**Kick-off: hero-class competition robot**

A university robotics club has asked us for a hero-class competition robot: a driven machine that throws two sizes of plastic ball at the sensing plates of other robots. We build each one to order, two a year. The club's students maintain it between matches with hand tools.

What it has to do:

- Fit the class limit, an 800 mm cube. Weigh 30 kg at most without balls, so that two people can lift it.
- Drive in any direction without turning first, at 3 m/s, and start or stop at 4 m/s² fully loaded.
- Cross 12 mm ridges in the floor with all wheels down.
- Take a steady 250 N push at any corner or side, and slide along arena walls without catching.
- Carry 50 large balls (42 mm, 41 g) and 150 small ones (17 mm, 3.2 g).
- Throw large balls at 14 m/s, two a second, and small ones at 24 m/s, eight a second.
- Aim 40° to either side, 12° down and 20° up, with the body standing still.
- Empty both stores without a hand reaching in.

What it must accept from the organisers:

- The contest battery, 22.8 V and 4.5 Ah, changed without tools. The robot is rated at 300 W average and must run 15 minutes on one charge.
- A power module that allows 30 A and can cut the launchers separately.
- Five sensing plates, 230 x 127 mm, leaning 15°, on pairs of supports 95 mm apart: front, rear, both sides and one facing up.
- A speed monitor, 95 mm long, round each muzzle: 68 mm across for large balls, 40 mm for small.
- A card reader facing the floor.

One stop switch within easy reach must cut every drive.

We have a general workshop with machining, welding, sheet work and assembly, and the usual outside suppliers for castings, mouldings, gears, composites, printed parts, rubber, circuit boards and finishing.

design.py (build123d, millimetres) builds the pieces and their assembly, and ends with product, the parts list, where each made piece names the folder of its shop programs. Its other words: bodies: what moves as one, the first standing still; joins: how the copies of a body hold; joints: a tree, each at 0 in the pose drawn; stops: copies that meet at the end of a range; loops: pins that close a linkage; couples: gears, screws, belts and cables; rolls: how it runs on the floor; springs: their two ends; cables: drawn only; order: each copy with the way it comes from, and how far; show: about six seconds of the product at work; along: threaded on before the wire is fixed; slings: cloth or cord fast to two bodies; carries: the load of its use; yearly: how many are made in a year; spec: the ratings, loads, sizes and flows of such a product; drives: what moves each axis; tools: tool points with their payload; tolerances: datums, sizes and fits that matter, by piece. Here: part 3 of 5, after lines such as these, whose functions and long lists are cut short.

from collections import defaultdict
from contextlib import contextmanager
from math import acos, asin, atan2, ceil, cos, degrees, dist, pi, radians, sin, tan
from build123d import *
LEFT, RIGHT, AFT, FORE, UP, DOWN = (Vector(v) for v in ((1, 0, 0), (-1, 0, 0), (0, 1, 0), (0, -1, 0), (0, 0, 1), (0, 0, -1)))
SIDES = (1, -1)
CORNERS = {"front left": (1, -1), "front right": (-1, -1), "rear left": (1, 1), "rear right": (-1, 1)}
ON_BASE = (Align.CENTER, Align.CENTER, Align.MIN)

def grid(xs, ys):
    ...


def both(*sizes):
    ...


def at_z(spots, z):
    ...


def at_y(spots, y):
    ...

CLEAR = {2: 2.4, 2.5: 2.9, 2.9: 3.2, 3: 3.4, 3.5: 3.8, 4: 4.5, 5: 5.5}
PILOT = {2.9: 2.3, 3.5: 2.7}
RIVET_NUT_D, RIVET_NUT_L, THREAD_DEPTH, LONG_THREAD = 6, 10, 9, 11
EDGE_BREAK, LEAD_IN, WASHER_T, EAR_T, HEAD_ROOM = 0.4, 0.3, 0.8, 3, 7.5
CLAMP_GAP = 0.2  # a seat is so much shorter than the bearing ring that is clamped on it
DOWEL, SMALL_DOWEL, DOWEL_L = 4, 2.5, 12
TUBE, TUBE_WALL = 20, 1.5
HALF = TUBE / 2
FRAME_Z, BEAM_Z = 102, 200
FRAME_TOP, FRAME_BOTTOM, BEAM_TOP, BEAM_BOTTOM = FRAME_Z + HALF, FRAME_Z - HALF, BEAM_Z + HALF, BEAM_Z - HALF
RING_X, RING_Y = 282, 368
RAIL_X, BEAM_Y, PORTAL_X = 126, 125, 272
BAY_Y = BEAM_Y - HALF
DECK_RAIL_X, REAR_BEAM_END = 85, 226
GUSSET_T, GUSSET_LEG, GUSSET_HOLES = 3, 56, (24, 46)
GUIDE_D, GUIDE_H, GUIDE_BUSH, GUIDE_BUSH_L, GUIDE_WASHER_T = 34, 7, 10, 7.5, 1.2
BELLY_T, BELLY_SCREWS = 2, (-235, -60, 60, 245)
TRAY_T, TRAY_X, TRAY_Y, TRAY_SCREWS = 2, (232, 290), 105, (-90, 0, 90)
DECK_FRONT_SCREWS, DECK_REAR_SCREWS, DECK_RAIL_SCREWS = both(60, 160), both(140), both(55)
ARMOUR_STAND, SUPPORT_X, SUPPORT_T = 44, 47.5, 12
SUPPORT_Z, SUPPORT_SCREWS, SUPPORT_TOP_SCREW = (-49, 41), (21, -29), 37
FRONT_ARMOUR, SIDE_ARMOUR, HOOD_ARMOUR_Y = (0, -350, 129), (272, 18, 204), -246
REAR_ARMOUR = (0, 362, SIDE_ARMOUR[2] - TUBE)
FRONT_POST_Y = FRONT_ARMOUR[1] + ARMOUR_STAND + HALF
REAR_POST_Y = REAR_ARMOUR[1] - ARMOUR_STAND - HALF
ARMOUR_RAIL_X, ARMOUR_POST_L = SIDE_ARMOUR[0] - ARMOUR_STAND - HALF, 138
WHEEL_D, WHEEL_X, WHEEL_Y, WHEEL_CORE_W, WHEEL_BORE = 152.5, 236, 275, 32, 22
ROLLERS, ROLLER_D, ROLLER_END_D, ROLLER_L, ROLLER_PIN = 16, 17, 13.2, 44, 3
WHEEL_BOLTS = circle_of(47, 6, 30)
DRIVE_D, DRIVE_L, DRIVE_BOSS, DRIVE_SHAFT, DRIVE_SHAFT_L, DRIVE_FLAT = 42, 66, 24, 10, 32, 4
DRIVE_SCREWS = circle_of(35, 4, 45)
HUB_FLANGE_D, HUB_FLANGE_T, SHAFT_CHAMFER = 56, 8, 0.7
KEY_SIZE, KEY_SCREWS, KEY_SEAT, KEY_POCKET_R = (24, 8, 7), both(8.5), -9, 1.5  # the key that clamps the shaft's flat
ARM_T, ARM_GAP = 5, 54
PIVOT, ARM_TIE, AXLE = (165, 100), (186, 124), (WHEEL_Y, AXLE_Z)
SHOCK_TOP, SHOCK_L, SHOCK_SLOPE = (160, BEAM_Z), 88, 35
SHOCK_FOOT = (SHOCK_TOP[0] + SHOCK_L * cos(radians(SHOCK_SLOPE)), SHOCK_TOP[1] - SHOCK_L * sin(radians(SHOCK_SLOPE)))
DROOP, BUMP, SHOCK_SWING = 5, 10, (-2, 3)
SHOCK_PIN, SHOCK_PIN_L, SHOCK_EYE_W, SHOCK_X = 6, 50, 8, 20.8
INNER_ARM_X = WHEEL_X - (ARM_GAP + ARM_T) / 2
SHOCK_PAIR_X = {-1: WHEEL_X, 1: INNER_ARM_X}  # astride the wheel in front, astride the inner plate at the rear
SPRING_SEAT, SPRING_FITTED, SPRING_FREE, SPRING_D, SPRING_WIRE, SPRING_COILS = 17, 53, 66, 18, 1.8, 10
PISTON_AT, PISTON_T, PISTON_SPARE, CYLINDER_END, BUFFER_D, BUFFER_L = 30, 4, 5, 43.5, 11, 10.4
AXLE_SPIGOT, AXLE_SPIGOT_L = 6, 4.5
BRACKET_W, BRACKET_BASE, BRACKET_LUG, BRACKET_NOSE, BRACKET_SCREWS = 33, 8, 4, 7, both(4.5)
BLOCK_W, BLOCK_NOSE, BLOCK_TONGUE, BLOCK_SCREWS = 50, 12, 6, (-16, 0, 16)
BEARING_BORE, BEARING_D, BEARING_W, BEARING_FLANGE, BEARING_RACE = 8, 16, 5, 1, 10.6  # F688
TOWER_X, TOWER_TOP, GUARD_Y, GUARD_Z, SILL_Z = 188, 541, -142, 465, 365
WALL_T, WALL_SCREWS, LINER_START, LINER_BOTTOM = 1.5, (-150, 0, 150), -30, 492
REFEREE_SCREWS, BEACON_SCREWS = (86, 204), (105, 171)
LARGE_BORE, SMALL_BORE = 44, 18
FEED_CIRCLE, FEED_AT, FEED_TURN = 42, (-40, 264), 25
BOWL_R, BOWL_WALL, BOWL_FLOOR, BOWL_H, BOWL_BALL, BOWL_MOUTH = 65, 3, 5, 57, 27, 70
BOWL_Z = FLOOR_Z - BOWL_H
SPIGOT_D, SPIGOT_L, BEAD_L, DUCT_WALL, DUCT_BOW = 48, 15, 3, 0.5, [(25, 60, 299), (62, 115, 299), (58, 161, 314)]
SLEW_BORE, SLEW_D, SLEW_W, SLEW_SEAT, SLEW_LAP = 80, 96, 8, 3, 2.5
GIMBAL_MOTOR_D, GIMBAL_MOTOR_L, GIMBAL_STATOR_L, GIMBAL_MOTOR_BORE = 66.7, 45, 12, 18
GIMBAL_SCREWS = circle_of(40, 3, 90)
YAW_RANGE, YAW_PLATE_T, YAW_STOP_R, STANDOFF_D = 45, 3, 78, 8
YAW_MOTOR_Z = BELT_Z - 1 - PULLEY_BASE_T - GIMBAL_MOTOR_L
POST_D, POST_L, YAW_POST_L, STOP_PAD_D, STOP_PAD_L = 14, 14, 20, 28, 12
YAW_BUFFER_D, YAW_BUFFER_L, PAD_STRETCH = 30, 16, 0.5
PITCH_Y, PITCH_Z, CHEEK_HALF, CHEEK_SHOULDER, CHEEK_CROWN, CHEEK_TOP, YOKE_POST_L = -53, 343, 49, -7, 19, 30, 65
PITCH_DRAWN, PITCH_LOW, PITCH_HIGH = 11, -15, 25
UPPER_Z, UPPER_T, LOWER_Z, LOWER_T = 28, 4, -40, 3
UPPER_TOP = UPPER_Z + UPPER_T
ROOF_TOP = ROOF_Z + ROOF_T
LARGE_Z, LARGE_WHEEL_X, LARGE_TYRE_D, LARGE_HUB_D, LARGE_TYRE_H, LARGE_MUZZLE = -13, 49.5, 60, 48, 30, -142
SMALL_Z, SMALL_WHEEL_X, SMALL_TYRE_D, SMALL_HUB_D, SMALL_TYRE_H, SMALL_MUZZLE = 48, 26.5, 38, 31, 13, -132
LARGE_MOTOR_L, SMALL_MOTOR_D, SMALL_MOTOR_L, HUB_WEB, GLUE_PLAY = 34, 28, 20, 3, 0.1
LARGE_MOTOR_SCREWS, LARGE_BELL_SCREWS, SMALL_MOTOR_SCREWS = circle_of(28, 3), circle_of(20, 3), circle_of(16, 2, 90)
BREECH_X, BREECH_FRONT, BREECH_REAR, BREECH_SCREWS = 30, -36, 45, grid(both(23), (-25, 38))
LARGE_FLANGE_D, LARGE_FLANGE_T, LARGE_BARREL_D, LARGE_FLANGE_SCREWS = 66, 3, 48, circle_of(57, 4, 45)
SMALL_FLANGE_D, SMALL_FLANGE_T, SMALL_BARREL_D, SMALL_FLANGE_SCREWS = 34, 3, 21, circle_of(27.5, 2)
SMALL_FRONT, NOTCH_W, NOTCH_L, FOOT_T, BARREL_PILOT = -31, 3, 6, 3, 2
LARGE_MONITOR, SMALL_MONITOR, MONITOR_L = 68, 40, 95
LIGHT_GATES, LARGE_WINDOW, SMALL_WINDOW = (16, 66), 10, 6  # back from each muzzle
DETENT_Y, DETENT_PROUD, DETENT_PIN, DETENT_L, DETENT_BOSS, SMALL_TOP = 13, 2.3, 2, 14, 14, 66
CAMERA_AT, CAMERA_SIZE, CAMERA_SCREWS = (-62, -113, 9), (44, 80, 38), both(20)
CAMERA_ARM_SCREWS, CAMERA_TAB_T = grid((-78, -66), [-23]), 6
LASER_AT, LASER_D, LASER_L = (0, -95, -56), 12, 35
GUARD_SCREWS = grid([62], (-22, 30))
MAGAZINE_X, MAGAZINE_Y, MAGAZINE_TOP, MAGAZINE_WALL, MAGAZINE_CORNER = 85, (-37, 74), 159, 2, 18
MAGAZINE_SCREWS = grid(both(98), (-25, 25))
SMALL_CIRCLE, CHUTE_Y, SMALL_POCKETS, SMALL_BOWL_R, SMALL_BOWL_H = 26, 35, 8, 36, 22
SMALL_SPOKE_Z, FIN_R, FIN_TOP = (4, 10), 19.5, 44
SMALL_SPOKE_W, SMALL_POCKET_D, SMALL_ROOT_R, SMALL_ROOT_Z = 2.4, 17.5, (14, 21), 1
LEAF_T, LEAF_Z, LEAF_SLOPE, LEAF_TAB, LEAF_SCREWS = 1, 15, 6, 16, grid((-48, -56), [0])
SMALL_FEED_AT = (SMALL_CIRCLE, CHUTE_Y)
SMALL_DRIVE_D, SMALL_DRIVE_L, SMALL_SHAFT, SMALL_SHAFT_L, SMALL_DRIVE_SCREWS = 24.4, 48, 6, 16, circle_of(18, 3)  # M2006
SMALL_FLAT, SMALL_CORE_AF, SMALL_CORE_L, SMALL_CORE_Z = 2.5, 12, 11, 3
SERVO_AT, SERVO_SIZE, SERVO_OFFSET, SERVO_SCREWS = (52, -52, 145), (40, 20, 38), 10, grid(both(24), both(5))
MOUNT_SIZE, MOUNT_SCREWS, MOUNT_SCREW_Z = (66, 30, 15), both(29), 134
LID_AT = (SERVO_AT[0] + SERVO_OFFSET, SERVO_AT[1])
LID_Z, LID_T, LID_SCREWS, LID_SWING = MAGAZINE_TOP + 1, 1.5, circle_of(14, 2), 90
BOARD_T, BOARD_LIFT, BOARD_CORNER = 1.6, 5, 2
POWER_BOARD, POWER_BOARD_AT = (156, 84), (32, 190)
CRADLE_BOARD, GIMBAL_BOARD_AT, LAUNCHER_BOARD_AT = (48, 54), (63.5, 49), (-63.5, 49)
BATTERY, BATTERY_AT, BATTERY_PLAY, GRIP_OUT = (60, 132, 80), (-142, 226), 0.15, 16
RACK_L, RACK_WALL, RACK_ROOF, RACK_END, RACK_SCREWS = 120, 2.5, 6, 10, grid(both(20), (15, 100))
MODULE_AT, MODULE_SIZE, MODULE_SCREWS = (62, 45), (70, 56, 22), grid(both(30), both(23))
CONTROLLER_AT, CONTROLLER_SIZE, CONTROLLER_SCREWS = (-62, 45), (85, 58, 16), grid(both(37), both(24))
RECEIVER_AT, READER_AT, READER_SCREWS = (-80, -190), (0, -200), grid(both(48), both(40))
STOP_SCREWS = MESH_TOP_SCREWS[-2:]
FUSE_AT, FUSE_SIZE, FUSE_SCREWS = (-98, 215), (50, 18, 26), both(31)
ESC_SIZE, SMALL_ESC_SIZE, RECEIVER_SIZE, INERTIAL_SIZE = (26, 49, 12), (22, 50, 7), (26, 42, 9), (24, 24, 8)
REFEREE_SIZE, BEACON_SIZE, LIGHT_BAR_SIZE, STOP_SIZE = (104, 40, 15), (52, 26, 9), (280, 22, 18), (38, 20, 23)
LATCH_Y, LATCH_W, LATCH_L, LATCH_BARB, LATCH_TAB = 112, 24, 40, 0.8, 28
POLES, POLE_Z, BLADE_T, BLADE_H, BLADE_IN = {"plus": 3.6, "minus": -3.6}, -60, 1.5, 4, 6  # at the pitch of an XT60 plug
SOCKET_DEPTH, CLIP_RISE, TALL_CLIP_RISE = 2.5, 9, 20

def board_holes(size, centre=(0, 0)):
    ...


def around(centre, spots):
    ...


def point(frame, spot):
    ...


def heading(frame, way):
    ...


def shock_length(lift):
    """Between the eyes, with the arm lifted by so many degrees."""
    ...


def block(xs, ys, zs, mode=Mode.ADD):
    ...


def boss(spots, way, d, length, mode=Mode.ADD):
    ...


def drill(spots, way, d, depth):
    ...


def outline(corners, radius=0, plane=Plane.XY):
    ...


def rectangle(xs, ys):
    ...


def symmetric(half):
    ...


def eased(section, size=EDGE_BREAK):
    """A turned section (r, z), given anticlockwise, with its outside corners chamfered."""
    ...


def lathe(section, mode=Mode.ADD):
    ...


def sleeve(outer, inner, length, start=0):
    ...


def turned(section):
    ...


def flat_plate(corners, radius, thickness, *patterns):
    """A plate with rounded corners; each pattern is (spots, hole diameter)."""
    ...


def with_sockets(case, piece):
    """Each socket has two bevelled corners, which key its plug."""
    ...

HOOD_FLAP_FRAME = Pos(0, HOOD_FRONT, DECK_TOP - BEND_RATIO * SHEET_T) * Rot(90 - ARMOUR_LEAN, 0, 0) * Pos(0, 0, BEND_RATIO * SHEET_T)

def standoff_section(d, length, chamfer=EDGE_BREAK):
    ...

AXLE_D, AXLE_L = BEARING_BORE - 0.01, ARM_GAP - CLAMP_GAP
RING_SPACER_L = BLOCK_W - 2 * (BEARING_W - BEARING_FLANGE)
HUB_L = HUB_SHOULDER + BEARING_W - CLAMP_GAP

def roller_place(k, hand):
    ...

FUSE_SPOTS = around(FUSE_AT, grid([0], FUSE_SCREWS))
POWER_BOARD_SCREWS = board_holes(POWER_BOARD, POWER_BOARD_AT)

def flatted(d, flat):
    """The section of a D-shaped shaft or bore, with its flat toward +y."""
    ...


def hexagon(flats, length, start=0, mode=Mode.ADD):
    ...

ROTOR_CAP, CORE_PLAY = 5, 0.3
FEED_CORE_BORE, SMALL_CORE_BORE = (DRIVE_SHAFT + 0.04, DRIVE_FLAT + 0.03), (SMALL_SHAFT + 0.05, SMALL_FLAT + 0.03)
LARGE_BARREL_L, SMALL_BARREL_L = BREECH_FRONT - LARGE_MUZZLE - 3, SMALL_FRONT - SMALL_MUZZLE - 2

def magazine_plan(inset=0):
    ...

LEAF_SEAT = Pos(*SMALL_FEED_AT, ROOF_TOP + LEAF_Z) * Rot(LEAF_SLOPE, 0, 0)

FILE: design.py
def make_magazine():
    """A box with a conical floor that drains into the rotor's bowl; the stripper's tab passes the bowl's wall to a pad under the floor."""
    bowl_top, reach, rise = ROOF_TOP + SMALL_BOWL_H, 140, 36
    with BuildPart() as funnel:
        lathe([(SMALL_BOWL_R, ROOF_TOP), (SMALL_BOWL_R + MAGAZINE_WALL, ROOF_TOP), (SMALL_BOWL_R + MAGAZINE_WALL, bowl_top - 1), (reach, bowl_top + rise - MAGAZINE_WALL), (reach, bowl_top + rise), (SMALL_BOWL_R, bowl_top)])
    with BuildPart() as magazine:
        with Locations(SMALL_FEED_AT):
            add(funnel.part)
        pad = rectangle((LEAF_SCREWS[-1][0] - 4, LEAF_SCREWS[0][0] + 4), (-LEAF_TAB / 2, LEAF_TAB / 2))
        extrude(outline(pad, 2, Plane(LEAF_SEAT * Pos(0, 0, LEAF_T))), until=Until.NEXT)
        with Locations(LEAF_SEAT * Pos(-SMALL_BOWL_R, 0, LEAF_T)):
            Box(10, LEAF_TAB + 6, 5, mode=Mode.SUBTRACT)
        drill([point(LEAF_SEAT, (*spot, LEAF_T)) for spot in LEAF_SCREWS], heading(LEAF_SEAT, UP), PILOT[2.9], 6.5)
        extrude(outline(magazine_plan(1), 3), MAGAZINE_TOP, mode=Mode.INTERSECT)
        with BuildSketch(Plane.XY.offset(ROOF_TOP)):
            add(outline(magazine_plan(), 3))
            add(outline(magazine_plan(MAGAZINE_WALL), 2), mode=Mode.SUBTRACT)
        extrude(amount=MAGAZINE_TOP - ROOF_TOP)
        for x, y in MAGAZINE_SCREWS:
            side = 1 if x > 0 else -1
            block((side * (MAGAZINE_X - 1), x + side * 8), (y - 8, y + 8), (ROOF_TOP, ROOF_TOP + FOOT_T))
            extrude(outline([(side * (MAGAZINE_X - 1), ROOF_TOP + 24), (side * (MAGAZINE_X - 1), ROOF_TOP + 1), (x + side * 8, ROOF_TOP + 1), (x + side * 8, ROOF_TOP + 5)], plane=Plane.XZ.offset(6 - y)), 2)
        drill(at_z(MAGAZINE_SCREWS, ROOF_TOP), UP, CLEAR[3], FOOT_T)
        mount = at_y(grid([SERVO_AT[0] + s for s in MOUNT_SCREWS], [MOUNT_SCREW_Z]), MAGAZINE_Y[0])
        boss(mount, AFT, 7, 10)
        drill(mount, AFT, PILOT[2.9], 8.5)
    return magazine.part


def make_small_core():
    with BuildPart() as core:
        hexagon(SMALL_CORE_AF, SMALL_CORE_L)
        extrude(flatted(*SMALL_CORE_BORE), SMALL_CORE_L, dir=UP, mode=Mode.SUBTRACT)
        drill([(0, 0, SMALL_CORE_L / 2)], AFT, 3, SMALL_CORE_AF)
    return core.part


def make_small_rotor():
    """Drawn from the top of the roof; hollow underneath for the motor's screws. The spokes widen and deepen toward the hub. The fins on its cone stir the magazine."""
    hub, top = SMALL_CIRCLE - SMALL_BORE / 2 - 0.5, SMALL_BOWL_H - 5
    with BuildPart() as rotor:
        lathe([(0, SMALL_CORE_Z), (13, SMALL_CORE_Z), (13, SMALL_ROOT_Z), (hub, SMALL_ROOT_Z), (hub, top - 4), (12, top + 1), (3, top + 9), (0, top + 9)])
        with BuildSketch(Plane.XY.offset(SMALL_ROOT_Z)) as star:
            with PolarLocations(0, SMALL_POCKETS, 180 / SMALL_POCKETS):
                Rectangle(SMALL_BOWL_R - 1.5, SMALL_SPOKE_W, align=(Align.MIN, Align.CENTER))
            fillet(star.vertices().filter_by(lambda v: Vector(v).length < hub), SMALL_POCKET_D / 2)
            Circle(SMALL_ROOT_R[0], mode=Mode.SUBTRACT)
        extrude(amount=SMALL_SPOKE_Z[1] - SMALL_ROOT_Z)
        lathe([(SMALL_ROOT_R[1], SMALL_ROOT_Z), (SMALL_BOWL_R, SMALL_ROOT_Z), (SMALL_BOWL_R, SMALL_SPOKE_Z[0]), (SMALL_CIRCLE, SMALL_SPOKE_Z[0])], Mode.SUBTRACT)
        extrude(outline(symmetric([(12, top - 3), (FIN_R, top + 12), (FIN_R, FIN_TOP)]), 2, Plane.YZ), 1.5, both=True)
        hexagon(SMALL_CORE_AF + CORE_PLAY, SMALL_CORE_Z + SMALL_CORE_L, mode=Mode.SUBTRACT)
        drill([(0, 0, SMALL_CORE_Z + SMALL_CORE_L / 2)], AFT, CLEAR[3], SMALL_CIRCLE)
    return rotor.part


def make_servo_mount():
    """Drawn about the middle of its top face."""
    with BuildPart() as mount:
        with BuildSketch():
            RectangleRounded(*MOUNT_SIZE[:2], 2)
            Rectangle(SERVO_SIZE[0] + 0.8, SERVO_SIZE[1] + 0.8, mode=Mode.SUBTRACT)
        extrude(amount=-MOUNT_SIZE[2])
        drill(at_z(SERVO_SCREWS, 0), DOWN, PILOT[2.9], 8.5)
        screws = at_y(grid(MOUNT_SCREWS, [MOUNT_SCREW_Z - SERVO_AT[2]]), -MOUNT_SIZE[1] / 2)
        drill(screws, AFT, CLEAR[2.9], MOUNT_SIZE[1])
    return mount.part


def make_magazine_lid():
    plan = [(x, y if y > 0 else LID_AT[1] - 12) for x, y in magazine_plan()]
    return flat_plate(plan, 3, LID_T, (around(LID_AT, LID_SCREWS), CLEAR[2.5]), ([LID_AT], 6))


def make_camera_arm():
    x, y, z = CAMERA_AT
    xs, heel = (x - CAMERA_SIZE[0] / 2, x + CAMERA_SIZE[0] / 2), SMALL_FRONT - 1
    with BuildPart() as arm:
        side_view = [(y - 30, z - 4), (heel, z - 4), (heel, UPPER_TOP), (heel + 16, UPPER_TOP), (heel + 16, UPPER_TOP + CAMERA_TAB_T), (heel - 6, UPPER_TOP + CAMERA_TAB_T), (heel - 30, z), (y - 30, z)]
        extrude(outline(side_view, plane=Plane.YZ.offset(xs[0])), CAMERA_SIZE[0])
        block((x + 4, xs[1]), (heel, heel + 16), (UPPER_TOP, UPPER_TOP + CAMERA_TAB_T), Mode.SUBTRACT)
        drill(at_z(CAMERA_ARM_SCREWS, UPPER_TOP), UP, CLEAR[3], CAMERA_TAB_T)
        drill(at_z(grid([x], [y + s for s in CAMERA_SCREWS]), z), DOWN, CLEAR[3], 4)
    return arm.part

def make_laser_seat():
    under, (_, y, z) = LOWER_Z - LOWER_T, LASER_AT
    screw_x, screw_y = BREECH_SCREWS[0]
    with BuildPart() as seat:
        block(both(screw_x + 6), (screw_y - 8, screw_y + 8), (under - FOOT_T, under))
        extrude(outline([(screw_y + 8, under - 1), (screw_y - 8, under - 1), (BREECH_FRONT + 2, z + 8), (y + 15, z + 8), (y + 15, z - 9), (BREECH_FRONT - 10, z - 9)], plane=Plane.YZ), 9, both=True)
        drill([LASER_AT], AFT, LASER_D + 0.2, LASER_L)
        drill([LASER_AT], AFT, 5, 3 * LASER_L)
        drill(at_z(grid(both(screw_x), [screw_y]), under), DOWN, CLEAR[2.9], FOOT_T)
    return seat.part


def make_wheel_guard():
    """A hollow wedge under the left friction wheel."""
    under, xs, ys = LOWER_Z - LOWER_T, (34, 86), (-34, 40)
    with BuildPart() as guard:
        front_view = [(xs[0] + 12, under), (xs[0], under - 20), (xs[1], under - 27), (xs[1], under - 8), (xs[1] - 10, under)]
        extrude(outline(front_view, plane=Plane.XZ.offset(-ys[0])), ys[0] - ys[1])
        room = [(xs[0] + 13.5, under + 1), (xs[0] + 3.2, under - 18.5), (xs[1] - 2, under - 24.7), (xs[1] - 2, under - 9), (xs[1] - 13, under + 1)]
        extrude(outline(room, plane=Plane.XZ.offset(-ys[0] - 2)), ys[0] - ys[1] + 4, mode=Mode.SUBTRACT)
        boss(at_z(GUARD_SCREWS, under), DOWN, 8, 22.5)
        drill(at_z(GUARD_SCREWS, under), DOWN, PILOT[2.9], 9)
    return guard.part


CRADLE = Pos(0, PITCH_Y, PITCH_Z) * Rot(-PITCH_DRAWN, 0, 0)
FEEDER = Pos(*FEED_AT, BOWL_Z) * Rot(0, 0, FEED_TURN)
CUFFS = [CRADLE * Plane((0, BREECH_REAR, LARGE_Z), x_dir=DOWN, z_dir=AFT).location, FEEDER * Plane((FEED_CIRCLE, -BOWL_MOUTH, BOWL_BALL), x_dir=DOWN, z_dir=FORE).location]


def make_feed_duct():
    """Spiral-wire fabric duct from the bowl's outlet to the breech, drawn from its breech end. Its 235 between the spigots hang in a bow, which keeps that length at every aim and bends to R55 at the least."""
    bore, neck, start = SPIGOT_D / 2 + DUCT_WALL, SPIGOT_L - BEAD_L, Pos(-CUFFS[0].position)
    first, last = (start * cuff for cuff in CUFFS)
    cuff = turned([(SPIGOT_D / 2, 1), (bore, 1), (bore, neck - DUCT_WALL), (bore + DUCT_WALL, neck - DUCT_WALL), (bore + DUCT_WALL, SPIGOT_L), (bore, SPIGOT_L), (bore, neck), (SPIGOT_D / 2, neck)])
    with BuildPart() as duct:
        with BuildLine() as path:
            Spline(point(first, UP * SPIGOT_L), *[point(start, spot) for spot in DUCT_BOW], point(last, UP * SPIGOT_L), tangents=(heading(first, UP), heading(last, DOWN)))
        with BuildSketch(Plane(first * Pos(0, 0, SPIGOT_L))):
            Circle(bore + DUCT_WALL)
            Circle(bore, mode=Mode.SUBTRACT)
        sweep(path=path.wire())
        with Locations(first, last):
            add(cuff)
    return duct.part


def bare_board(size):
    return flat_plate(rectangle(*[(-s / 2, s / 2) for s in size]), BOARD_CORNER, BOARD_T, (board_holes(size), 3.2))


def make_power_board():
    return bare_board(POWER_BOARD)


def make_launcher_board():
    return bare_board(CRADLE_BOARD)


def make_gimbal_board():
    return bare_board(CRADLE_BOARD)


# ---- Bought motors, each drawn from its mounting face


def make_drive_motor():
    with BuildPart() as case:
        r = DRIVE_D / 2
        lathe([(0, -DRIVE_L), (r - 3, -DRIVE_L), (r, 3 - DRIVE_L), (r, -42), (r - 1, -42), (r - 1, -41), (r, -41), (r, 0), (DRIVE_BOSS / 2, 0), (DRIVE_BOSS / 2, 2.5), (DRIVE_BOSS / 2 - 0.5, 3),
               (DRIVE_SHAFT / 2 + 0.02, 3), (DRIVE_SHAFT / 2 + 0.02, -20), (0, -20)])
        drill(at_z(DRIVE_SCREWS, 0), DOWN, 4, 8)
    return case.part


def make_drive_shaft():
    with BuildPart() as shaft:
        boss([(0, 0, -20)], UP, DRIVE_SHAFT - 0.02, 25)
        extrude(flatted(DRIVE_SHAFT - 0.02, DRIVE_FLAT), DRIVE_SHAFT_L, dir=UP)
        chamfer(shaft.faces().sort_by(Axis.Z)[-1].edges(), SHAFT_CHAMFER)
        drill([(0, 0, DRIVE_SHAFT_L)], DOWN, 4, 10)
    return shaft.part


def make_small_drive_motor():
    with BuildPart() as case:
        r = SMALL_DRIVE_D / 2
        lathe([(0, -SMALL_DRIVE_L), (r - 2, -SMALL_DRIVE_L), (r, 2 - SMALL_DRIVE_L), (r, 0), (4.9, 0), (4.9, 1.5), (SMALL_SHAFT / 2 + 0.02, 1.5), (SMALL_SHAFT / 2 + 0.02, -12), (0, -12)])
        drill(at_z(SMALL_DRIVE_SCREWS, 0), DOWN, 3, 6)
    return case.part


def make_small_drive_shaft():
    with BuildPart() as shaft:
        boss([(0, 0, -12)], UP, SMALL_SHAFT, 16)
        extrude(flatted(SMALL_SHAFT, SMALL_FLAT), SMALL_SHAFT_L, dir=UP)
        chamfer(shaft.faces().sort_by(Axis.Z)[-1].edges(), EDGE_BREAK)
    return shaft.part


def stator(d, base, core, length, bore, screws, thread):
    with BuildPart() as fixed:
        lathe([(bore / 2, 0), (d / 2 - 0.5, 0), (d / 2, 0.5), (d / 2, base), (core / 2, base), (core / 2, length), (bore / 2, length)])
        drill(at_z(screws, 0), UP, thread, 7)
    return fixed.part


def bell(d, base, core, floor, length, bore, screws, thread):
    with BuildPart() as rotor:
        lathe([(bore / 2, floor), (core / 2 + 0.05, floor), (core / 2 + 0.05, base + 0.5), (d / 2, base + 0.5), (d / 2, length - 0.6), (d / 2 - 0.6, length), (bore / 2, length)])
        drill(at_z(screws, length), DOWN, thread, length - floor - 0.5)
    return rotor.part


def make_gimbal_stator():
    return with_sockets(stator(GIMBAL_MOTOR_D, GIMBAL_STATOR_L, 56, 36, GIMBAL_MOTOR_BORE, GIMBAL_SCREWS, 4), "Gimbal stator")


def make_gimbal_rotor():
    return bell(GIMBAL_MOTOR_D, GIMBAL_STATOR_L, 56, 36.05, GIMBAL_MOTOR_L, GIMBAL_MOTOR_BORE, GIMBAL_SCREWS, 4)


def make_large_friction_stator():
    return stator(DRIVE_D, 8, 35, 27, 0, LARGE_MOTOR_SCREWS, 3)


def make_large_friction_rotor():
    with BuildPart() as rotor:
        add(bell(DRIVE_D - 0.04, 8, 35, 27.05, LARGE_MOTOR_L, 0, LARGE_BELL_SCREWS, 3))
        with Locations((0, 0, 16)), PolarLocations(DRIVE_D / 2, 14):
            Box(8, 5, 10, mode=Mode.SUBTRACT)  # vents over the windings
    return rotor.part


def make_small_friction_stator():
    return stator(SMALL_MOTOR_D, 4, 23, 15, 0, SMALL_MOTOR_SCREWS, 3)


def make_small_friction_rotor():
    return bell(SMALL_MOTOR_D - 0.04, 4, 23, 15.05, SMALL_MOTOR_L, 0, SMALL_MOTOR_SCREWS, 3)


SERVO_EAR_T, HORN_T = 2.5, 4


def make_servo():
    """Drawn from the underside of its ears."""
    with BuildPart() as servo:
        with BuildSketch(Plane.XY.offset(10)):
            RectangleRounded(*SERVO_SIZE[:2], 1.5)
        extrude(amount=-SERVO_SIZE[2])
        block(both(27.5), both(9), (0, SERVO_EAR_T))
        drill(at_z(SERVO_SCREWS, 0), UP, CLEAR[2.9], SERVO_EAR_T)
        drill([(SERVO_OFFSET, 0, 10)], DOWN, 6.04, 8)
    return servo.part


def make_servo_horn():
    top = LID_Z - SERVO_AT[2]
    with BuildPart() as horn:
        lathe([(0, 2), (3, 2), (3, top - HORN_T), (10, top - HORN_T), (10, top), (0, top)])
        drill(at_z(LID_SCREWS, top), DOWN, 2.5, HORN_T)
    return horn.part


# ---- Bought electrics


def housing(size, *patterns, radius=3):
    """A rounded case on z = 0; each pattern is (spots, thread) in its underside."""
    with BuildPart() as case:
        with BuildSketch():
            RectangleRounded(*size[:2], radius)
        extrude(amount=size[2])
        chamfer(case.faces().sort_by(Axis.Z)[-1].edges(), 1)
        for spots, d in patterns:
            drill(at_z(spots, 0), UP, d, 7)
    return case.part


def eared(size, screws):
    """A case along x with a screw ear at each end."""
    with BuildPart() as case:
        add(housing(size))
        block(both(max(screws) + 6), both(8), (0, EAR_T))
        drill(at_z(grid(screws, [0]), 0), UP, CLEAR[3.5], EAR_T)
    return case.part


def half_span(screws):
    return both((max(screws) - min(screws)) / 2)


def make_motor_controller():
    return with_sockets(housing(ESC_SIZE), "Motor controller")


def make_small_controller():
    return with_sockets(housing(SMALL_ESC_SIZE), "Small controller")


def make_power_module():
    return with_sockets(housing(MODULE_SIZE, (MODULE_SCREWS, 2.5)), "Power module")


def make_main_controller():
    return with_sockets(housing(CONTROLLER_SIZE, (CONTROLLER_SCREWS, 2.5)), "Main controller")


def make_receiver():
    return with_sockets(housing(RECEIVER_SIZE), "Receiver")


def make_inertial_unit():
    return with_sockets(housing(INERTIAL_SIZE), "Inertial unit")


def make_card_reader():
    return with_sockets(housing((120, 105, 12), (READER_SCREWS, 3), radius=8), "Card reader")


def make_referee_controller():
    return with_sockets(eared(REFEREE_SIZE, half_span(REFEREE_SCREWS)), "Referee controller")


def make_positioning_unit():
    return with_sockets(eared(BEACON_SIZE, half_span(BEACON_SCREWS)), "Positioning unit")


def make_light_bar():
    return with_sockets(eared(LIGHT_BAR_SIZE, half_span(WALL_SCREWS)), "Light bar")


def make_stop_switch():
    with BuildPart() as switch:
        add(eared(STOP_SIZE, half_span(STOP_SCREWS)))
        lathe([(r, STOP_SIZE[2] + z) for r, z in ((0, 0), (5, 0), (5, 6), (12, 6), (12, 10), (8, 13), (0, 13))])
    return with_sockets(switch.part, "Stop switch")


def make_main_fuse():
    return with_sockets(eared(FUSE_SIZE, FUSE_SCREWS), "Main fuse")


BATTERY_TOP = -RACK_ROOF - 2 * BATTERY_PLAY
BATTERY_UNDER = BATTERY_TOP - BATTERY[2]


def battery_section(play, lift=0):
    return outline(rectangle((-BATTERY[0] / 2 - play, BATTERY[0] / 2 + play), (BATTERY_UNDER - play + lift, BATTERY_TOP + play + lift)), 6, Plane.XZ)


def make_battery():
    """Drawn in its rack's frame, from the top of the rack at the wall with the poles; it slides out to the rear by its grip."""
    middle, end = (BATTERY_TOP + BATTERY_UNDER) / 2, BATTERY[1]
    with BuildPart() as battery:
        extrude(battery_section(0), end, dir=AFT)
        chamfer(battery.faces().filter_by(Axis.Y).edges(), 1.5)
        block(both(6), (end, end + GRIP_OUT + 4), (middle - 30, middle + 30))
        block(both(6), (end, end + GRIP_OUT), (middle - 25, middle + 25), Mode.SUBTRACT)
        block(both(LATCH_W / 2 + 1), (LATCH_Y, LATCH_Y + 5), (BATTERY_UNDER, BATTERY_UNDER + 1.5), Mode.SUBTRACT)  # notch for the rack's latch
        for x in POLES.values():
            block((x - BLADE_T / 2, x + BLADE_T / 2), (0, BLADE_IN + 1), (POLE_Z - BLADE_H, POLE_Z + BLADE_H), Mode.SUBTRACT)  # sprung slots of the poles
    return battery.part


def make_rack_blade():
    """Drawn in the rack's frame, from the floor of its socket into the battery; the rack is moulded round its barb."""
    with BuildPart() as blade:
        block(both(BLADE_T / 2), (SOCKET_DEPTH - RACK_END, BLADE_IN), (POLE_Z - BLADE_H / 2, POLE_Z + BLADE_H / 2))
        block(both(BLADE_T / 2), (-5, -2), (POLE_Z - BLADE_H, POLE_Z + BLADE_H))
    return blade.part


def make_battery_rack():
    """A tunnel with one latch in its floor, whose tab stands out behind the battery for a finger to press down."""
    blade, under = make_rack_blade(), BATTERY_UNDER - RACK_WALL
    with BuildPart() as rack:
        extrude(outline(rectangle((-BATTERY[0] / 2 - RACK_WALL, BATTERY[0] / 2 + RACK_WALL), (under, 0)), 3, Plane.XZ.offset(RACK_END)), RACK_END + RACK_L, dir=AFT)
        extrude(battery_section(BATTERY_PLAY, BATTERY_PLAY), RACK_L, dir=AFT, mode=Mode.SUBTRACT)
        for x in both(LATCH_W / 2 + 1):
            block((x - 1, x + 1), (LATCH_Y - LATCH_L, RACK_L), (under, BATTERY_UNDER), Mode.SUBTRACT)
        block(both(LATCH_W / 2), (RACK_L, RACK_L + LATCH_TAB), (under, BATTERY_UNDER))
        extrude(outline([(LATCH_Y + 0.1, BATTERY_UNDER), (LATCH_Y + 4, BATTERY_UNDER), (LATCH_Y + 0.1, BATTERY_UNDER + LATCH_BARB)], plane=Plane.YZ), LATCH_W / 2, both=True)
        drill(at_z(RACK_SCREWS, 0), DOWN, 3, RACK_ROOF)
        with Locations(*grid(POLES.values(), [0])):
            add(blade, mode=Mode.SUBTRACT)
    return with_sockets(rack.part, "Battery rack")


def make_camera():
    with BuildPart() as camera:
        width, length, height = CAMERA_SIZE
        with BuildSketch(Plane.XZ.offset(-length / 2)):
            with Locations((0, height / 2)):
                RectangleRounded(width, height, 4)
        extrude(amount=length)
        chamfer(camera.faces().sort_by(Axis.Y)[0].edges(), 1.5)
        block(both(width / 2 - 5), (-length / 2, 2 - length / 2), (5, height - 5), Mode.SUBTRACT)
        boss([(0, 2 - length / 2, height / 2)], FORE, 14, 1.5)
        drill([(0, -length / 2, height / 2)], AFT, 9, 1.5)
        drill(at_z(grid([0], CAMERA_SCREWS), 0), UP, 3, 7)
    return with_sockets(camera.part, "Camera")


STRIP_L = 82


def speed_monitor(size, barrel, bore, lip):
    """An eight-sided sleeve with a light strip on each flank, drawn back from its muzzle."""
    with BuildPart() as monitor:
        with BuildSketch() as section:
            Rectangle(size, size)
            chamfer(section.vertices(), size / 4)
        extrude(amount=-MONITOR_L)
        chamfer(monitor.faces().sort_by(Axis.Z)[-1].edges(), size / 17)
        lathe([(0, 0), (bore / 2 + 5, 0), (bore / 2 + 3.5, -1.5), (bore / 2 + 0.5, -1.5), (bore / 2 + 0.5, -lip), (barrel / 2, -lip), (barrel / 2, -MONITOR_L), (0, -MONITOR_L)], Mode.SUBTRACT)
        for side in SIDES:
            block((side * (size / 2 - 1.5), side * size), both(size / 7), (-8 - STRIP_L, -8), Mode.SUBTRACT)
            drill([(side * size / 2, 0, -6)], LEFT * -side, 2.5, 1)  # the strip's screw
            drill([(0, 0, -s) for s in LIGHT_GATES], LEFT * side, 4, barrel / 2 + 2)  # lamps and receivers of the light gates
        block(both(0.3), (size / 2 - 0.5, size / 2), (-MONITOR_L, 0), Mode.SUBTRACT)  # seam of its two shells
        block(both(0.3), (-size / 2, 0.5 - size / 2), (-MONITOR_L, 0), Mode.SUBTRACT)
    return monitor.part


def make_large_monitor():
    return with_sockets(speed_monitor(LARGE_MONITOR, LARGE_BARREL_D, LARGE_BORE, BREECH_FRONT - LARGE_MUZZLE - LARGE_BARREL_L), "Large monitor")


def make_small_monitor():
    with BuildPart() as monitor:
        lip = SMALL_FRONT - SMALL_MUZZLE - SMALL_BARREL_L
        add(speed_monitor(SMALL_MONITOR, SMALL_BARREL_D, SMALL_BORE, lip))
        block(both(NOTCH_W / 2 - 0.1), (SMALL_BORE / 2 + 0.5, SMALL_BARREL_D / 2 + 1), (-lip - NOTCH_L + 2, -lip))
    return with_sockets(monitor.part, "Small monitor")


def light_strip(size):
    with BuildPart() as strip:
        Box(1.5, 2 * size / 7, STRIP_L)
    return strip.part


def make_large_monitor_strip():
    return light_strip(LARGE_MONITOR)


def make_small_monitor_strip():
    return light_strip(SMALL_MONITOR)


def make_laser():
    return turned([(0, 2), (3, 2), (3, 0), (LASER_D / 2, 0), (LASER_D / 2, LASER_L), (0, LASER_L)])


# ---- Standard parts


def socket_head(d, length, head):
    with BuildPart() as screw:
        lathe([(0, -length), (0.39 * d, -length), (d / 2, 0.12 * d - length), (d / 2, 0), *head])
        with BuildSketch(Plane.XY.offset(head[-1][1])):
            RegularPolygon({2.5: 1.5, 3: 2, 4: 2.5, 5: 3}[d] / 2, 6, major_radius=False)
        extrude(amount=-0.35 * d, mode=Mode.SUBTRACT)
    return screw.part


def make_button_screw(d, length):
    r, h = 0.95 * d, 0.55 * d
    return socket_head(d, length, [(r, 0), (r, 0.15 * h), (0.9 * r, 0.4 * h), (0.45 * r, h), (0, h)])


def make_flange_screw(d, length):
    r, h = 1.175 * d, 0.55 * d
    return socket_head(d, length, [(r, 0), (r, 0.35 * h), (0.85 * d, 0.4 * h), (0.43 * d, h), (0, h)])


def make_dowel(d):
    return turned(standoff_section(d, DOWEL_L, LEAD_IN))


def make_cap_screw(d, length):
    r = {3: 5.5, 4: 7, 5: 8.5}[d] / 2
    return socket_head(d, length, [(r, 0), (r, 0.9 * d), (0.9 * r, d), (0, d)])


def make_set_screw(d, length):
    return socket_head(d, length, [(0, 0)])


def make_tapping_screw(d, length):
    r, h = 0.945 * d, 0.83 * d
    with BuildPart() as screw:
        lathe([(0, -length), (0.1 * d, -length), (d / 2, 0.8 * d - length), (d / 2, 0), (r, 0), (r, 0.58 * h), (0.67 * r, h), (0, h)])
        with Locations((0, 0, h)):
            Box(d, 0.2 * d, 0.8 * d, mode=Mode.SUBTRACT)
            Box(0.2 * d, d, 0.8 * d, mode=Mode.SUBTRACT)
    return screw.part


def make_lock_nut(d):
    flats, body, height = {3: (5.5, 2.4, 4), 4: (7, 3.2, 5), 5: (8, 4.7, 6.2)}[d]
    with BuildPart() as nut:
        with BuildSketch():
            RegularPolygon(flats / 2, 6, major_radius=False)
        extrude(amount=body)
        lathe([(0, body), (0.47 * flats, body), (0.4 * flats, height), (0, height)])
        drill([(0, 0, 0)], UP, d, height)
    return nut.part


def make_shoulder_screw():
    with BuildPart() as screw:
        add(socket_head(5, SHOCK_PIN_L + 9.5, [(5, 0), (5, 4.5), (0, 4.5)]))
        boss([(0, 0, 0)], DOWN, SHOCK_PIN - 0.03, SHOCK_PIN_L)
    return screw.part


def make_rivet_nut():
    return sleeve(RIVET_NUT_D, 4, RIVET_NUT_L, -RIVET_NUT_L)


def make_washer():
    return sleeve(9, 4.3, WASHER_T)


def make_shim():
    return sleeve(10, BEARING_BORE + 0.1, (ARM_GAP - BLOCK_W) / 2 - BEARING_FLANGE)


def make_guide_spacer():
    return sleeve(GUIDE_BUSH, 5.3, GUIDE_BUSH_L)


def make_guide_washer():
    return sleeve(15, 5.3, GUIDE_WASHER_T)


def make_board_spacer():
    return sleeve(6, 3.2, BOARD_LIFT)


def make_flanged_bearing_outer():
    """Drawn from under the flange, with the seat toward +z; a slip fit, bedded in retaining compound."""
    bore, seat = BEARING_RACE / 2 + 0.05, BEARING_W - BEARING_FLANGE
    return turned([(bore + 0.6, -BEARING_FLANGE), (9, -BEARING_FLANGE), (9, 0), (BEARING_D / 2 - 0.01, 0), (BEARING_D / 2 - 0.01, seat), (bore + 0.6, seat), (bore, seat - 0.6), (bore, 0.6 - BEARING_FLANGE)])


def make_flanged_bearing_inner():
    return turned(eased(rectangle((BEARING_BORE / 2, BEARING_RACE / 2), (-BEARING_FLANGE, BEARING_W - BEARING_FLANGE)), 0.2))


def make_slew_outer():
    return turned(eased(rectangle(((SLEW_D + SLEW_BORE) / 4 + 0.03, SLEW_D / 2), (0, SLEW_W))))


def make_slew_inner():
    return turned(eased(rectangle((SLEW_BORE / 2, (SLEW_D + SLEW_BORE) / 4 - 0.03), (0, SLEW_W))))


def make_stop_pad():
    return sleeve(STOP_PAD_D, POST_D - PAD_STRETCH, STOP_PAD_L)


def make_yaw_buffer():
    return sleeve(YAW_BUFFER_D, POST_D - PAD_STRETCH, YAW_BUFFER_L)


def make_detent():
    """Drawn from the tip of its pin."""
    with BuildPart() as plunger:
        boss([(0, 0, 0)], UP, 2.7, DETENT_PIN)
        fillet(plunger.edges().sort_by(Axis.Z)[0], 1.2)
        boss([(0, 0, DETENT_PIN)], UP, 6, DETENT_L)
        with Locations((0, 0, DETENT_PIN + DETENT_L)):
            Box(8, 1, 2.4, mode=Mode.SUBTRACT)
    return plunger.part


def make_cable_clip(d, rise):
    """A self-adhesive foot whose tie holds a lead along x."""
    with BuildPart() as clip:
        Box(12.5, 12.5, 2, align=ON_BASE)
        Box(4, d, rise, align=ON_BASE)
        boss([(-2, 0, rise)], LEFT, d + 2, 4)
        drill([(-2, 0, rise)], LEFT, d + 0.04, 4)
    return clip.part


def make_hose_clip():
    r = SPIGOT_D / 2 + DUCT_WALL
    with BuildPart() as clip:
        lathe(rectangle((r, r + 0.7), (0, 9)))
        block((r + 0.3, r + 8), both(8), (0, 9))
    return clip.part


# ---- Where each copy sits, in the order of assembly; machine screws without a lock nut go in with medium threadlocker

PLACES, BODIES, JOINS, STEPS = defaultdict(list), defaultdict(list), [], [[]]
JOINTS, DRIVES, LOOPS, STOPS, SPRINGS, TYRES, COUPLES = [], [], [], [], [], [], []
WORLD = Location()


def facing(spot, way, across=None):
    """A place at spot with its z axis along way."""
    return Plane(spot, x_dir=across, z_dir=way).location


def copy(piece, place, body="chassis"):
    PLACES[piece].append(place)
    name = f"{piece}-{len(PLACES[piece])}"
    BODIES[body].append(name)
    return name


def put(names, way=None, travel=0, **words):
    STEPS[-1].append({"put": names, **({"from": way, "travel": travel} if way else {}), **words})
    return names


def fit(piece, places, way=None, travel=0, body="chassis"):
    return put([copy(piece, place, body) for place in places], way, travel)


def fasten(piece, spots, way, body="chassis", frame=WORLD, travel=None):
    """Screws, nuts or washers that sit on spots and come from way."""
    length = float(piece.rpartition("x")[2]) if "x" in piece else 12
    return fit(piece, [frame * facing(spot, way) for spot in spots], heading(frame, way), travel or length + 3, body)


def join(how, names, *others):
    JOINS.extend([name, other, how] for name in names for other in others)


def dowels(d, spots, way, proud, into, body, frame=WORLD):
    """Pressed in from way, until they stand so far proud of spots."""
    places = [frame * facing(Vector(spot) + way * proud, -way) for spot in spots]
    join("press", fit(f"Dowel {d:g}x{DOWEL_L}", places, heading(frame, way), DOWEL_L + 3, body), into)


def rivet_nuts(tube, spots, way, frame=WORLD):
    join("crimp", fasten("Rivet nut", spots, way, frame=frame), tube)


@contextmanager
def on_the_bench(name, way=None, travel=0, **words):
    STEPS.append([])
    yield
    steps = STEPS.pop()
    STEPS[-1].append({"group": name, "steps": steps})
    put(["@" + name], way, travel, **words)


def hinge(name, on, at, axis, **words):
    JOINTS.append({"name": name, "type": "hinge", "on": on, "moves": name, "at": Vector(at), "axis": axis, **words})


def drive(joint, parts, rated, peak, rpm):
    DRIVES.append({"joint": joint, "by": parts, "rated": rated, "peak": peak, "speed": 6 * rpm, "brake": False})


def unit(fixed, moving, place, on, moves, way=None, travel=0):
    """The two parts of a bought motor or bearing."""
    return put([copy(fixed, place, on), copy(moving, place, moves)], way, travel)


def welded(piece, place, way, *to, travel=30):
    (name,) = fit(piece, [place], way, travel)
    join("weld", [name], *to)  # TIG
    return name


def side_view(x, end=1):
    """For pieces drawn in (y, z) of the rear; end = -1 turns them round for the front."""
    return facing((x, 0, 0), LEFT * end, AFT * end)


TURNED_ROUND, TURNED_OVER = Rot(0, 0, 180), Rot(0, 180, 0)
MOUNTS = {"front": Pos(*FRONT_ARMOUR), "hood": Pos(0, HOOD_ARMOUR_Y, BEAM_BOTTOM + ARMOUR_STAND) * Rot(-90, 0, 0) * TURNED_OVER,
          "left": Pos(*SIDE_ARMOUR) * Rot(0, 0, 90), "right": Pos(-SIDE_ARMOUR[0], *SIDE_ARMOUR[1:]) * Rot(0, 0, -90), "rear": Pos(*REAR_ARMOUR) * TURNED_ROUND}


def lay_out_frame():
    rails = [copy("Main rail", Pos(x, 0, FRAME_Z)) for x in both(RAIL_X)]
    put(rails[:1])
    cross = [welded("Cross tube", Pos(0, y, FRAME_Z), RIGHT, *rails) for y in (FRONT_POST_Y + TUBE, -BEAM_Y, BEAM_Y, REAR_POST_Y - TUBE)]
    put(rails[1:], RIGHT, 30)
    rear_tube = welded("Rear tube", Pos(0, RING_Y, FRAME_Z), AFT, *rails)
    stubs, outriggers, sides, armour_rails, posts, portal, props = [], [], [], [], {1: [], -1: []}, [], []
    for side, rail in zip(SIDES, rails):
        horn = welded("Front horn", Pos(side * (RAIL_X + TUBE), 0, FRAME_Z), LEFT * side, rail)
        stubs.append(welded("Front stub", Pos(0, -RING_Y, FRAME_Z) * (WORLD if side > 0 else TURNED_ROUND), FORE, horn))
        welded("Hood post", HOOD_FLAP_FRAME * Pos(side * RAIL_X, 0, -HALF), UP, rail)
        ends = [welded(piece, Pos(0, y, FRAME_Z) * (WORLD if side > 0 else TURNED_ROUND), LEFT * side, rail) for piece, y in (("Front outrigger", -BEAM_Y), ("Rear outrigger", BEAM_Y))]
        armour_rails.append(welded("Armour rail", Pos(side * ARMOUR_RAIL_X, 0, FRAME_Z), UP, *ends))
        sides.append(welded("Side tube", Pos(side * RING_X, 0, FRAME_Z), LEFT * side, *ends, stubs[-1], rear_tube))
        portal.append(welded("Portal post", Pos(side * PORTAL_X, -BEAM_Y, 0) * (WORLD if side > 0 else TURNED_ROUND), UP, ends[0], sides[-1]))
        for end in SIDES:
            posts[end].append(welded("Beam post", Pos(side * RAIL_X, end * BEAM_Y, 0), UP, rail))
        props.append(welded("Beam post", Pos(side * (REAR_BEAM_END - HALF), BEAM_Y, 0), UP, ends[1]))  # under the rear shocks
        outriggers.append(ends)
    front_beam = welded("Front beam", Pos(0, -BEAM_Y, BEAM_Z), UP, *portal, *posts[-1])
    rear_beam = welded("Rear beam", Pos(0, BEAM_Y, BEAM_Z), UP, *posts[1], *props)
    deck_rails = [welded("Deck rail", Pos(x, 0, BEAM_Z), UP, front_beam, rear_beam) for x in both(DECK_RAIL_X)]
    carriers = defaultdict(list)
    for x in both(SUPPORT_X):
        carriers["hood"].insert(0, welded("Hood rail", Pos(x, 0, BEAM_BOTTOM - HALF), FORE, front_beam, travel=280))
        carriers["front"].append(welded("Front post", Pos(x, FRONT_POST_Y, 0), FORE, cross[0], carriers["hood"][0], travel=110))
        for mount, base in (("left", armour_rails[0]), ("right", armour_rails[1]), ("rear", cross[-1])):
            carriers[mount].append(welded("Armour post", MOUNTS[mount] * Pos(x, ARMOUR_STAND + HALF, FRAME_TOP - SIDE_ARMOUR[2]), UP, base))
    for mount, tubes in carriers.items():
        for tube, x in zip(tubes, both(SUPPORT_X)):
            rivet_nuts(tube, at_y(grid([x], SUPPORT_SCREWS), ARMOUR_STAND), FORE, MOUNTS[mount])
    for side, rail, deck_rail, ends in zip(SIDES, rails, deck_rails, outriggers):
        rivet_nuts(rail, at_z(grid([side * RAIL_X], BELLY_SCREWS), FRAME_BOTTOM), DOWN)
        rivet_nuts(deck_rail, at_z(grid([side * DECK_RAIL_X], DECK_RAIL_SCREWS), BEAM_TOP), UP)
        rivet_nuts(ends[1], [(side * TOWER_X, BAY_Y, FRAME_Z)], FORE)
        for outrigger, y in zip(ends, (-BEAM_Y, BEAM_Y)):
            rivet_nuts(outrigger, [(side * (WHEEL_X + s), y, FRAME_BOTTOM) for s in BLOCK_SCREWS], DOWN)
    rivet_nuts(front_beam, at_z(grid(DECK_FRONT_SCREWS, [-BEAM_Y]), BEAM_TOP), UP)
    rivet_nuts(rear_beam, at_z(grid(DECK_REAR_SCREWS, [BEAM_Y]), BEAM_TOP), UP)
    rivet_nuts(rear_beam, at_y(grid(both(TOWER_X), [BEAM_Z]), BAY_Y), FORE)
    rivet_nuts(rear_tube, at_y(grid(both(TOWER_X), [FRAME_Z]), RING_Y - HALF), FORE)
    for place, *hosts in zip((front_view(WALL_T - BAY_Y), front_view(-BAY_Y) * TURNED_OVER), portal, posts[-1]):
        taped("Portal panel", [place], hosts, AFT)
    return sides, stubs, rear_tube

def lay_out_corner(corner, side, end):
    arm, wheel, shocks, rods = (f"{corner} {part}" for part in ("arm", "wheel", "shocks", "shock rods"))
    out, across = LEFT * side, LEFT * end
    spot = lambda x, yz: Vector(side * (WHEEL_X + x), end * yz[0], yz[1])
    inside, outside = -ARM_GAP / 2, ARM_GAP / 2
    hand, which, pair_x = side * end, corner.split()[0].title(), SHOCK_PAIR_X[end] - WHEEL_X
    ties = [ARM_TIE] if end > 0 else [ARM_TIE, SHOCK_FOOT]
    shock_way = (spot(0, SHOCK_FOOT) - spot(0, SHOCK_TOP)).normalized()
    fit("Shock bracket", [side_view(side * SHOCK_PAIR_X[end], end) * Pos(*SHOCK_TOP)], AFT * end, 20)
    fasten("Cap screw M4x10", [spot(pair_x + s, (BEAM_Y + HALF - TUBE_WALL, BEAM_Z)) for s in BRACKET_SCREWS], FORE * end, travel=31)

    def fit_shock(face):
        place = facing(spot(pair_x + face * SHOCK_X, SHOCK_TOP), shock_way, LEFT)
        parts = [copy("Shock body", place, shocks), copy("Shock rod", place, rods), copy("Shock spring", place * Pos(0, 0, SPRING_SEAT), shocks), copy("Shock buffer", place, rods)]
        SPRINGS.append({"copy": parts[2], "from": [shocks, point(place, (0, 0, SPRING_SEAT))], "to": [rods, point(place, (0, 0, SPRING_SEAT + SPRING_FITTED))]})
        return put(parts, out * face, 14)

    def fit_pin(yz, body):
        fasten("Shoulder screw", [spot(pair_x + SHOCK_PIN_L / 2, yz)], out, body, travel=SHOCK_PIN_L + 12)
        fasten("Lock nut M5", [spot(pair_x - SHOCK_PIN_L / 2, yz)], -out, body)

    with on_the_bench(corner + " module", DOWN, 160):
        fit(which + " inner arm", [side_view(side * INNER_ARM_X, end)], body=arm)
        if end > 0:
            for face in SIDES:
                fit("Shock sleeve", [facing(spot(pair_x + face * ARM_T / 2, SHOCK_FOOT), out * face)], out * face, 10, arm)
                body, rod, _, buffer = fit_shock(face)
            fit_pin(SHOCK_FOOT, arm)
        motor = unit("Drive motor", "Drive shaft", facing(spot(inside - ARM_T, AXLE), out, FORE * end), arm, wheel, -out, 40)
        fasten("Button screw M4x12", [spot(inside, yz) for yz in around(AXLE, DRIVE_SCREWS)], out, arm)
        hub = facing(spot(-WHEEL_CORE_W / 2 - HUB_FLANGE_T, AXLE), out, FORE * end)
        with on_the_bench(corner + " hub", out, 35):
            fit("Wheel hub", [hub], body=wheel)
            fit("Hub key", [hub * Pos(0, DRIVE_FLAT + KEY_SIZE[1] / 2, HUB_FLANGE_T / 2)], -out, 10, wheel)
        fasten("Cap screw M3x20", at_y(grid(KEY_SCREWS, [HUB_FLANGE_T / 2]), KEY_SEAT), FORE, wheel, hub, 42)
        centre = facing(spot(0, AXLE), out, AFT)
        core = copy("Wheel right hand" if hand > 0 else "Wheel left hand", centre, wheel)
        rollers = [copy("Roller", centre * roller_place(k, hand), wheel) for k in range(ROLLERS)]  # each also spins freely on its pin
        put([core, *rollers], out, 70)
        fasten("Cap screw M4x40", at_z(WHEEL_BOLTS, WHEEL_CORE_W / 2), UP, wheel, centre)
        with on_the_bench(corner + " pivot", out, 20):
            (pivot_block,) = fit("Pivot block", [side_view(side * WHEEL_X, end) * Pos(*PIVOT)])
            for face in SIDES:
                rings = unit("Bearing outer", "Bearing inner", facing(spot(face * BLOCK_W / 2, PIVOT), -out * face), "chassis", arm, out * face, 10)
                join("glue", rings[:1], pivot_block)
                if face > 0:
                    fit("Pivot axle", [facing(spot(-AXLE_L / 2 - AXLE_SPIGOT_L, PIVOT), out)], out, ARM_GAP + 10, arm)
                    fit("Ring spacer", [facing(spot(-RING_SPACER_L / 2, PIVOT), out)], -out, ARM_GAP + 5, arm)
            for face in SIDES:
                fit("Shim", [facing(spot(face * (BLOCK_W / 2 + BEARING_FLANGE), PIVOT), out * face)], out * face, 10, arm)
        fasten("Flange screw M4x10", [spot(inside - ARM_T, PIVOT)], -out, arm)
        fit("Arm spacer", [facing(spot(inside, ARM_TIE), out)], out, 20, arm)
        if end < 0:
            with on_the_bench(corner + " shock pair", out, 20):
                fit("Arm spacer", [facing(spot(inside, SHOCK_FOOT), out)], body=arm)
                for face in SIDES:
                    body, rod, _, buffer = fit_shock(face)
        fasten("Button screw M3x12", [spot(inside - ARM_T, yz) for yz in ties], -out, arm)
        with on_the_bench(corner + " outer plate", out, 15):
            plate = fit(which + " outer arm", [side_view(side * (WHEEL_X + outside + ARM_T / 2), end)], body=arm)
            rings = unit("Bearing outer", "Bearing inner", facing(spot(outside, AXLE), out), arm, wheel, -out, 8)
            join("glue", rings[:1], *plate)
        fasten("Flange screw M4x10", [spot(outside + ARM_T, PIVOT)], out, arm)
        fasten("Button screw M3x12", [spot(outside + ARM_T, yz) for yz in ties], out, arm)
        fasten("Washer", [(0, 0, HUB_L + CLAMP_GAP)], UP, wheel, hub)
        fasten("Button screw M4x10", [(0, 0, HUB_L + CLAMP_GAP + WASHER_T)], UP, wheel, hub)
    fasten("Cap screw M4x16", [spot(s, (BEAM_Y, FRAME_BOTTOM - BLOCK_TONGUE)) for s in BLOCK_SCREWS], DOWN)
    fit_pin(SHOCK_TOP, "chassis")
    hinge(arm, "chassis", spot(0, PIVOT), across, range=[-DROOP, BUMP])
    hinge(wheel, arm, spot(0, AXLE), LEFT)
    hinge(shocks, "chassis", spot(pair_x, SHOCK_TOP), across, range=list(SHOCK_SWING))
    JOINTS.append({"name": rods, "type": "slide", "on": shocks, "moves": rods, "at": spot(pair_x, SHOCK_TOP) + shock_way * PISTON_AT, "axis": shock_way,
                   "range": [round(shock_length(lift) - SHOCK_L, 2) for lift in (BUMP, -DROOP)]})
    LOOPS.append({"between": [rods, arm], "at": spot(pair_x, SHOCK_FOOT), "axis": LEFT})
    STOPS.extend({"joint": arm, "at": lift, "between": [meets, body]} for lift, meets in ((-DROOP, rod), (BUMP, buffer)))
    TYRES.append([wheel, *rollers])
    drive(wheel, motor, 2.2, 3.3, 636)


def lay_out_bumper(sides, stubs, rear_tube):
    for corner, (side, end) in CORNERS.items():
        roller, frame = corner + " guide", Pos(side * RING_X, end * RING_Y, FRAME_TOP) * Rot(0, 0, degrees(atan2(end, side)) - 45)
        fit("Corner gusset", [frame], UP, 20)
        fasten("Tapping screw 3.5x9.5", [spot for s in GUSSET_HOLES for spot in ((-s, 0, GUSSET_T), (0, -s, GUSSET_T))], UP, frame=frame)
        fasten("Cap screw M5x20", [(0, 0, -TUBE_WALL)], DOWN, frame=frame, travel=42)
        fasten("Guide spacer", [(0, 0, GUSSET_T)], UP, frame=frame, travel=18)
        fit("Guide roller", [frame * Pos(0, 0, GUSSET_T + (GUIDE_BUSH_L - GUIDE_H) / 2)], UP, 18, roller)
        fasten("Guide washer", [(0, 0, GUSSET_T + GUIDE_BUSH_L)], UP, frame=frame)
        fasten("Lock nut M5", [(0, 0, GUSSET_T + GUIDE_BUSH_L + GUIDE_WASHER_T)], UP, frame=frame)
        hinge(roller, "chassis", point(frame, (0, 0, GUSSET_T + GUIDE_BUSH_L / 2)), UP)
    for side, tube, stub, piece in zip(SIDES, sides, stubs, ("Front pad left", "Front pad right")):
        join("glue", fit("Side pad", [Pos(side * RING_X, 0, FRAME_Z) * Rot(0, 0, side * 90)], LEFT * side, 40), tube)
        join("glue", fit(piece, [Pos(0, -RING_Y, FRAME_Z)], FORE, 40), stub)
    join("glue", fit("Rear pad", [Pos(0, RING_Y, FRAME_Z) * TURNED_ROUND], AFT, 40), rear_tube)


BELLY_Z, TRAY_TOP = FRAME_BOTTOM - BELLY_T, FRAME_TOP + TRAY_T
WHEEL_ESC_AT, FEED_ESC_AT = (246, 50), (-66, 200)


def taped(piece, places, to, way, body="chassis"):
    join("glue", fit(piece, places, way, 12, body), *to)  # double-sided foam tape, which peels off


def lay_out_electrics():
    with on_the_bench("belly", DOWN, 60):
        belly = fit("Belly plate", [Pos(0, 0, BELLY_Z)])
        for piece, at, screws in (("Power module", MODULE_AT, MODULE_SCREWS), ("Main controller", CONTROLLER_AT, CONTROLLER_SCREWS)):
            fit(piece, [Pos(*at, FRAME_BOTTOM)], UP, 10)
            fasten("Button screw M2.5x8", at_z(around(at, screws), BELLY_Z), DOWN)
        fit("Card reader", [Pos(*READER_AT, BELLY_Z) * TURNED_OVER], DOWN, 10)
        fasten("Button screw M3x8", at_z(around(READER_AT, READER_SCREWS), FRAME_BOTTOM), UP)
        spots = POWER_BOARD_SCREWS
        fasten("Board spacer", at_z(spots, FRAME_BOTTOM), UP)
        fit("Power board", [Pos(*POWER_BOARD_AT, FRAME_BOTTOM + BOARD_LIFT)], UP, 10)
        fasten("Button screw M3x16", at_z(spots, FRAME_BOTTOM + BOARD_LIFT + BOARD_T), UP)
        fasten("Lock nut M3", at_z(spots, BELLY_Z), DOWN)
        fit("Main fuse", [Pos(*FUSE_AT, FRAME_BOTTOM) * Rot(0, 0, -90)], UP, 10)
        fasten("Button screw M3x10", at_z(FUSE_SPOTS, BELLY_Z), DOWN)
        fasten("Lock nut M3", at_z(FUSE_SPOTS, FRAME_BOTTOM + EAR_T), UP)
        taped("Receiver", [Pos(*RECEIVER_AT, FRAME_BOTTOM)], belly, UP)
        taped("Motor controller", [Pos(*FEED_ESC_AT, FRAME_BOTTOM) * TURNED_ROUND], belly, UP)
    fasten("Button screw M4x10", at_z(grid(both(RAIL_X), BELLY_SCREWS), BELLY_Z), DOWN)
    for side in SIDES:
        tray = fit("Side tray", [Pos(0, 0, FRAME_TOP) * (WORLD if side > 0 else TURNED_ROUND)], UP, 10)
        fasten("Tapping screw 3.5x9.5", at_z(grid([side * RING_X], TRAY_SCREWS), TRAY_TOP), UP)
        taped("Motor controller", [Pos(side * WHEEL_ESC_AT[0], end * WHEEL_ESC_AT[1], TRAY_TOP) * (TURNED_ROUND if end > 0 else WORLD) for end in SIDES], tray, UP)


YAW_PLATE_Z = YAW_MOTOR_Z - YAW_PLATE_T
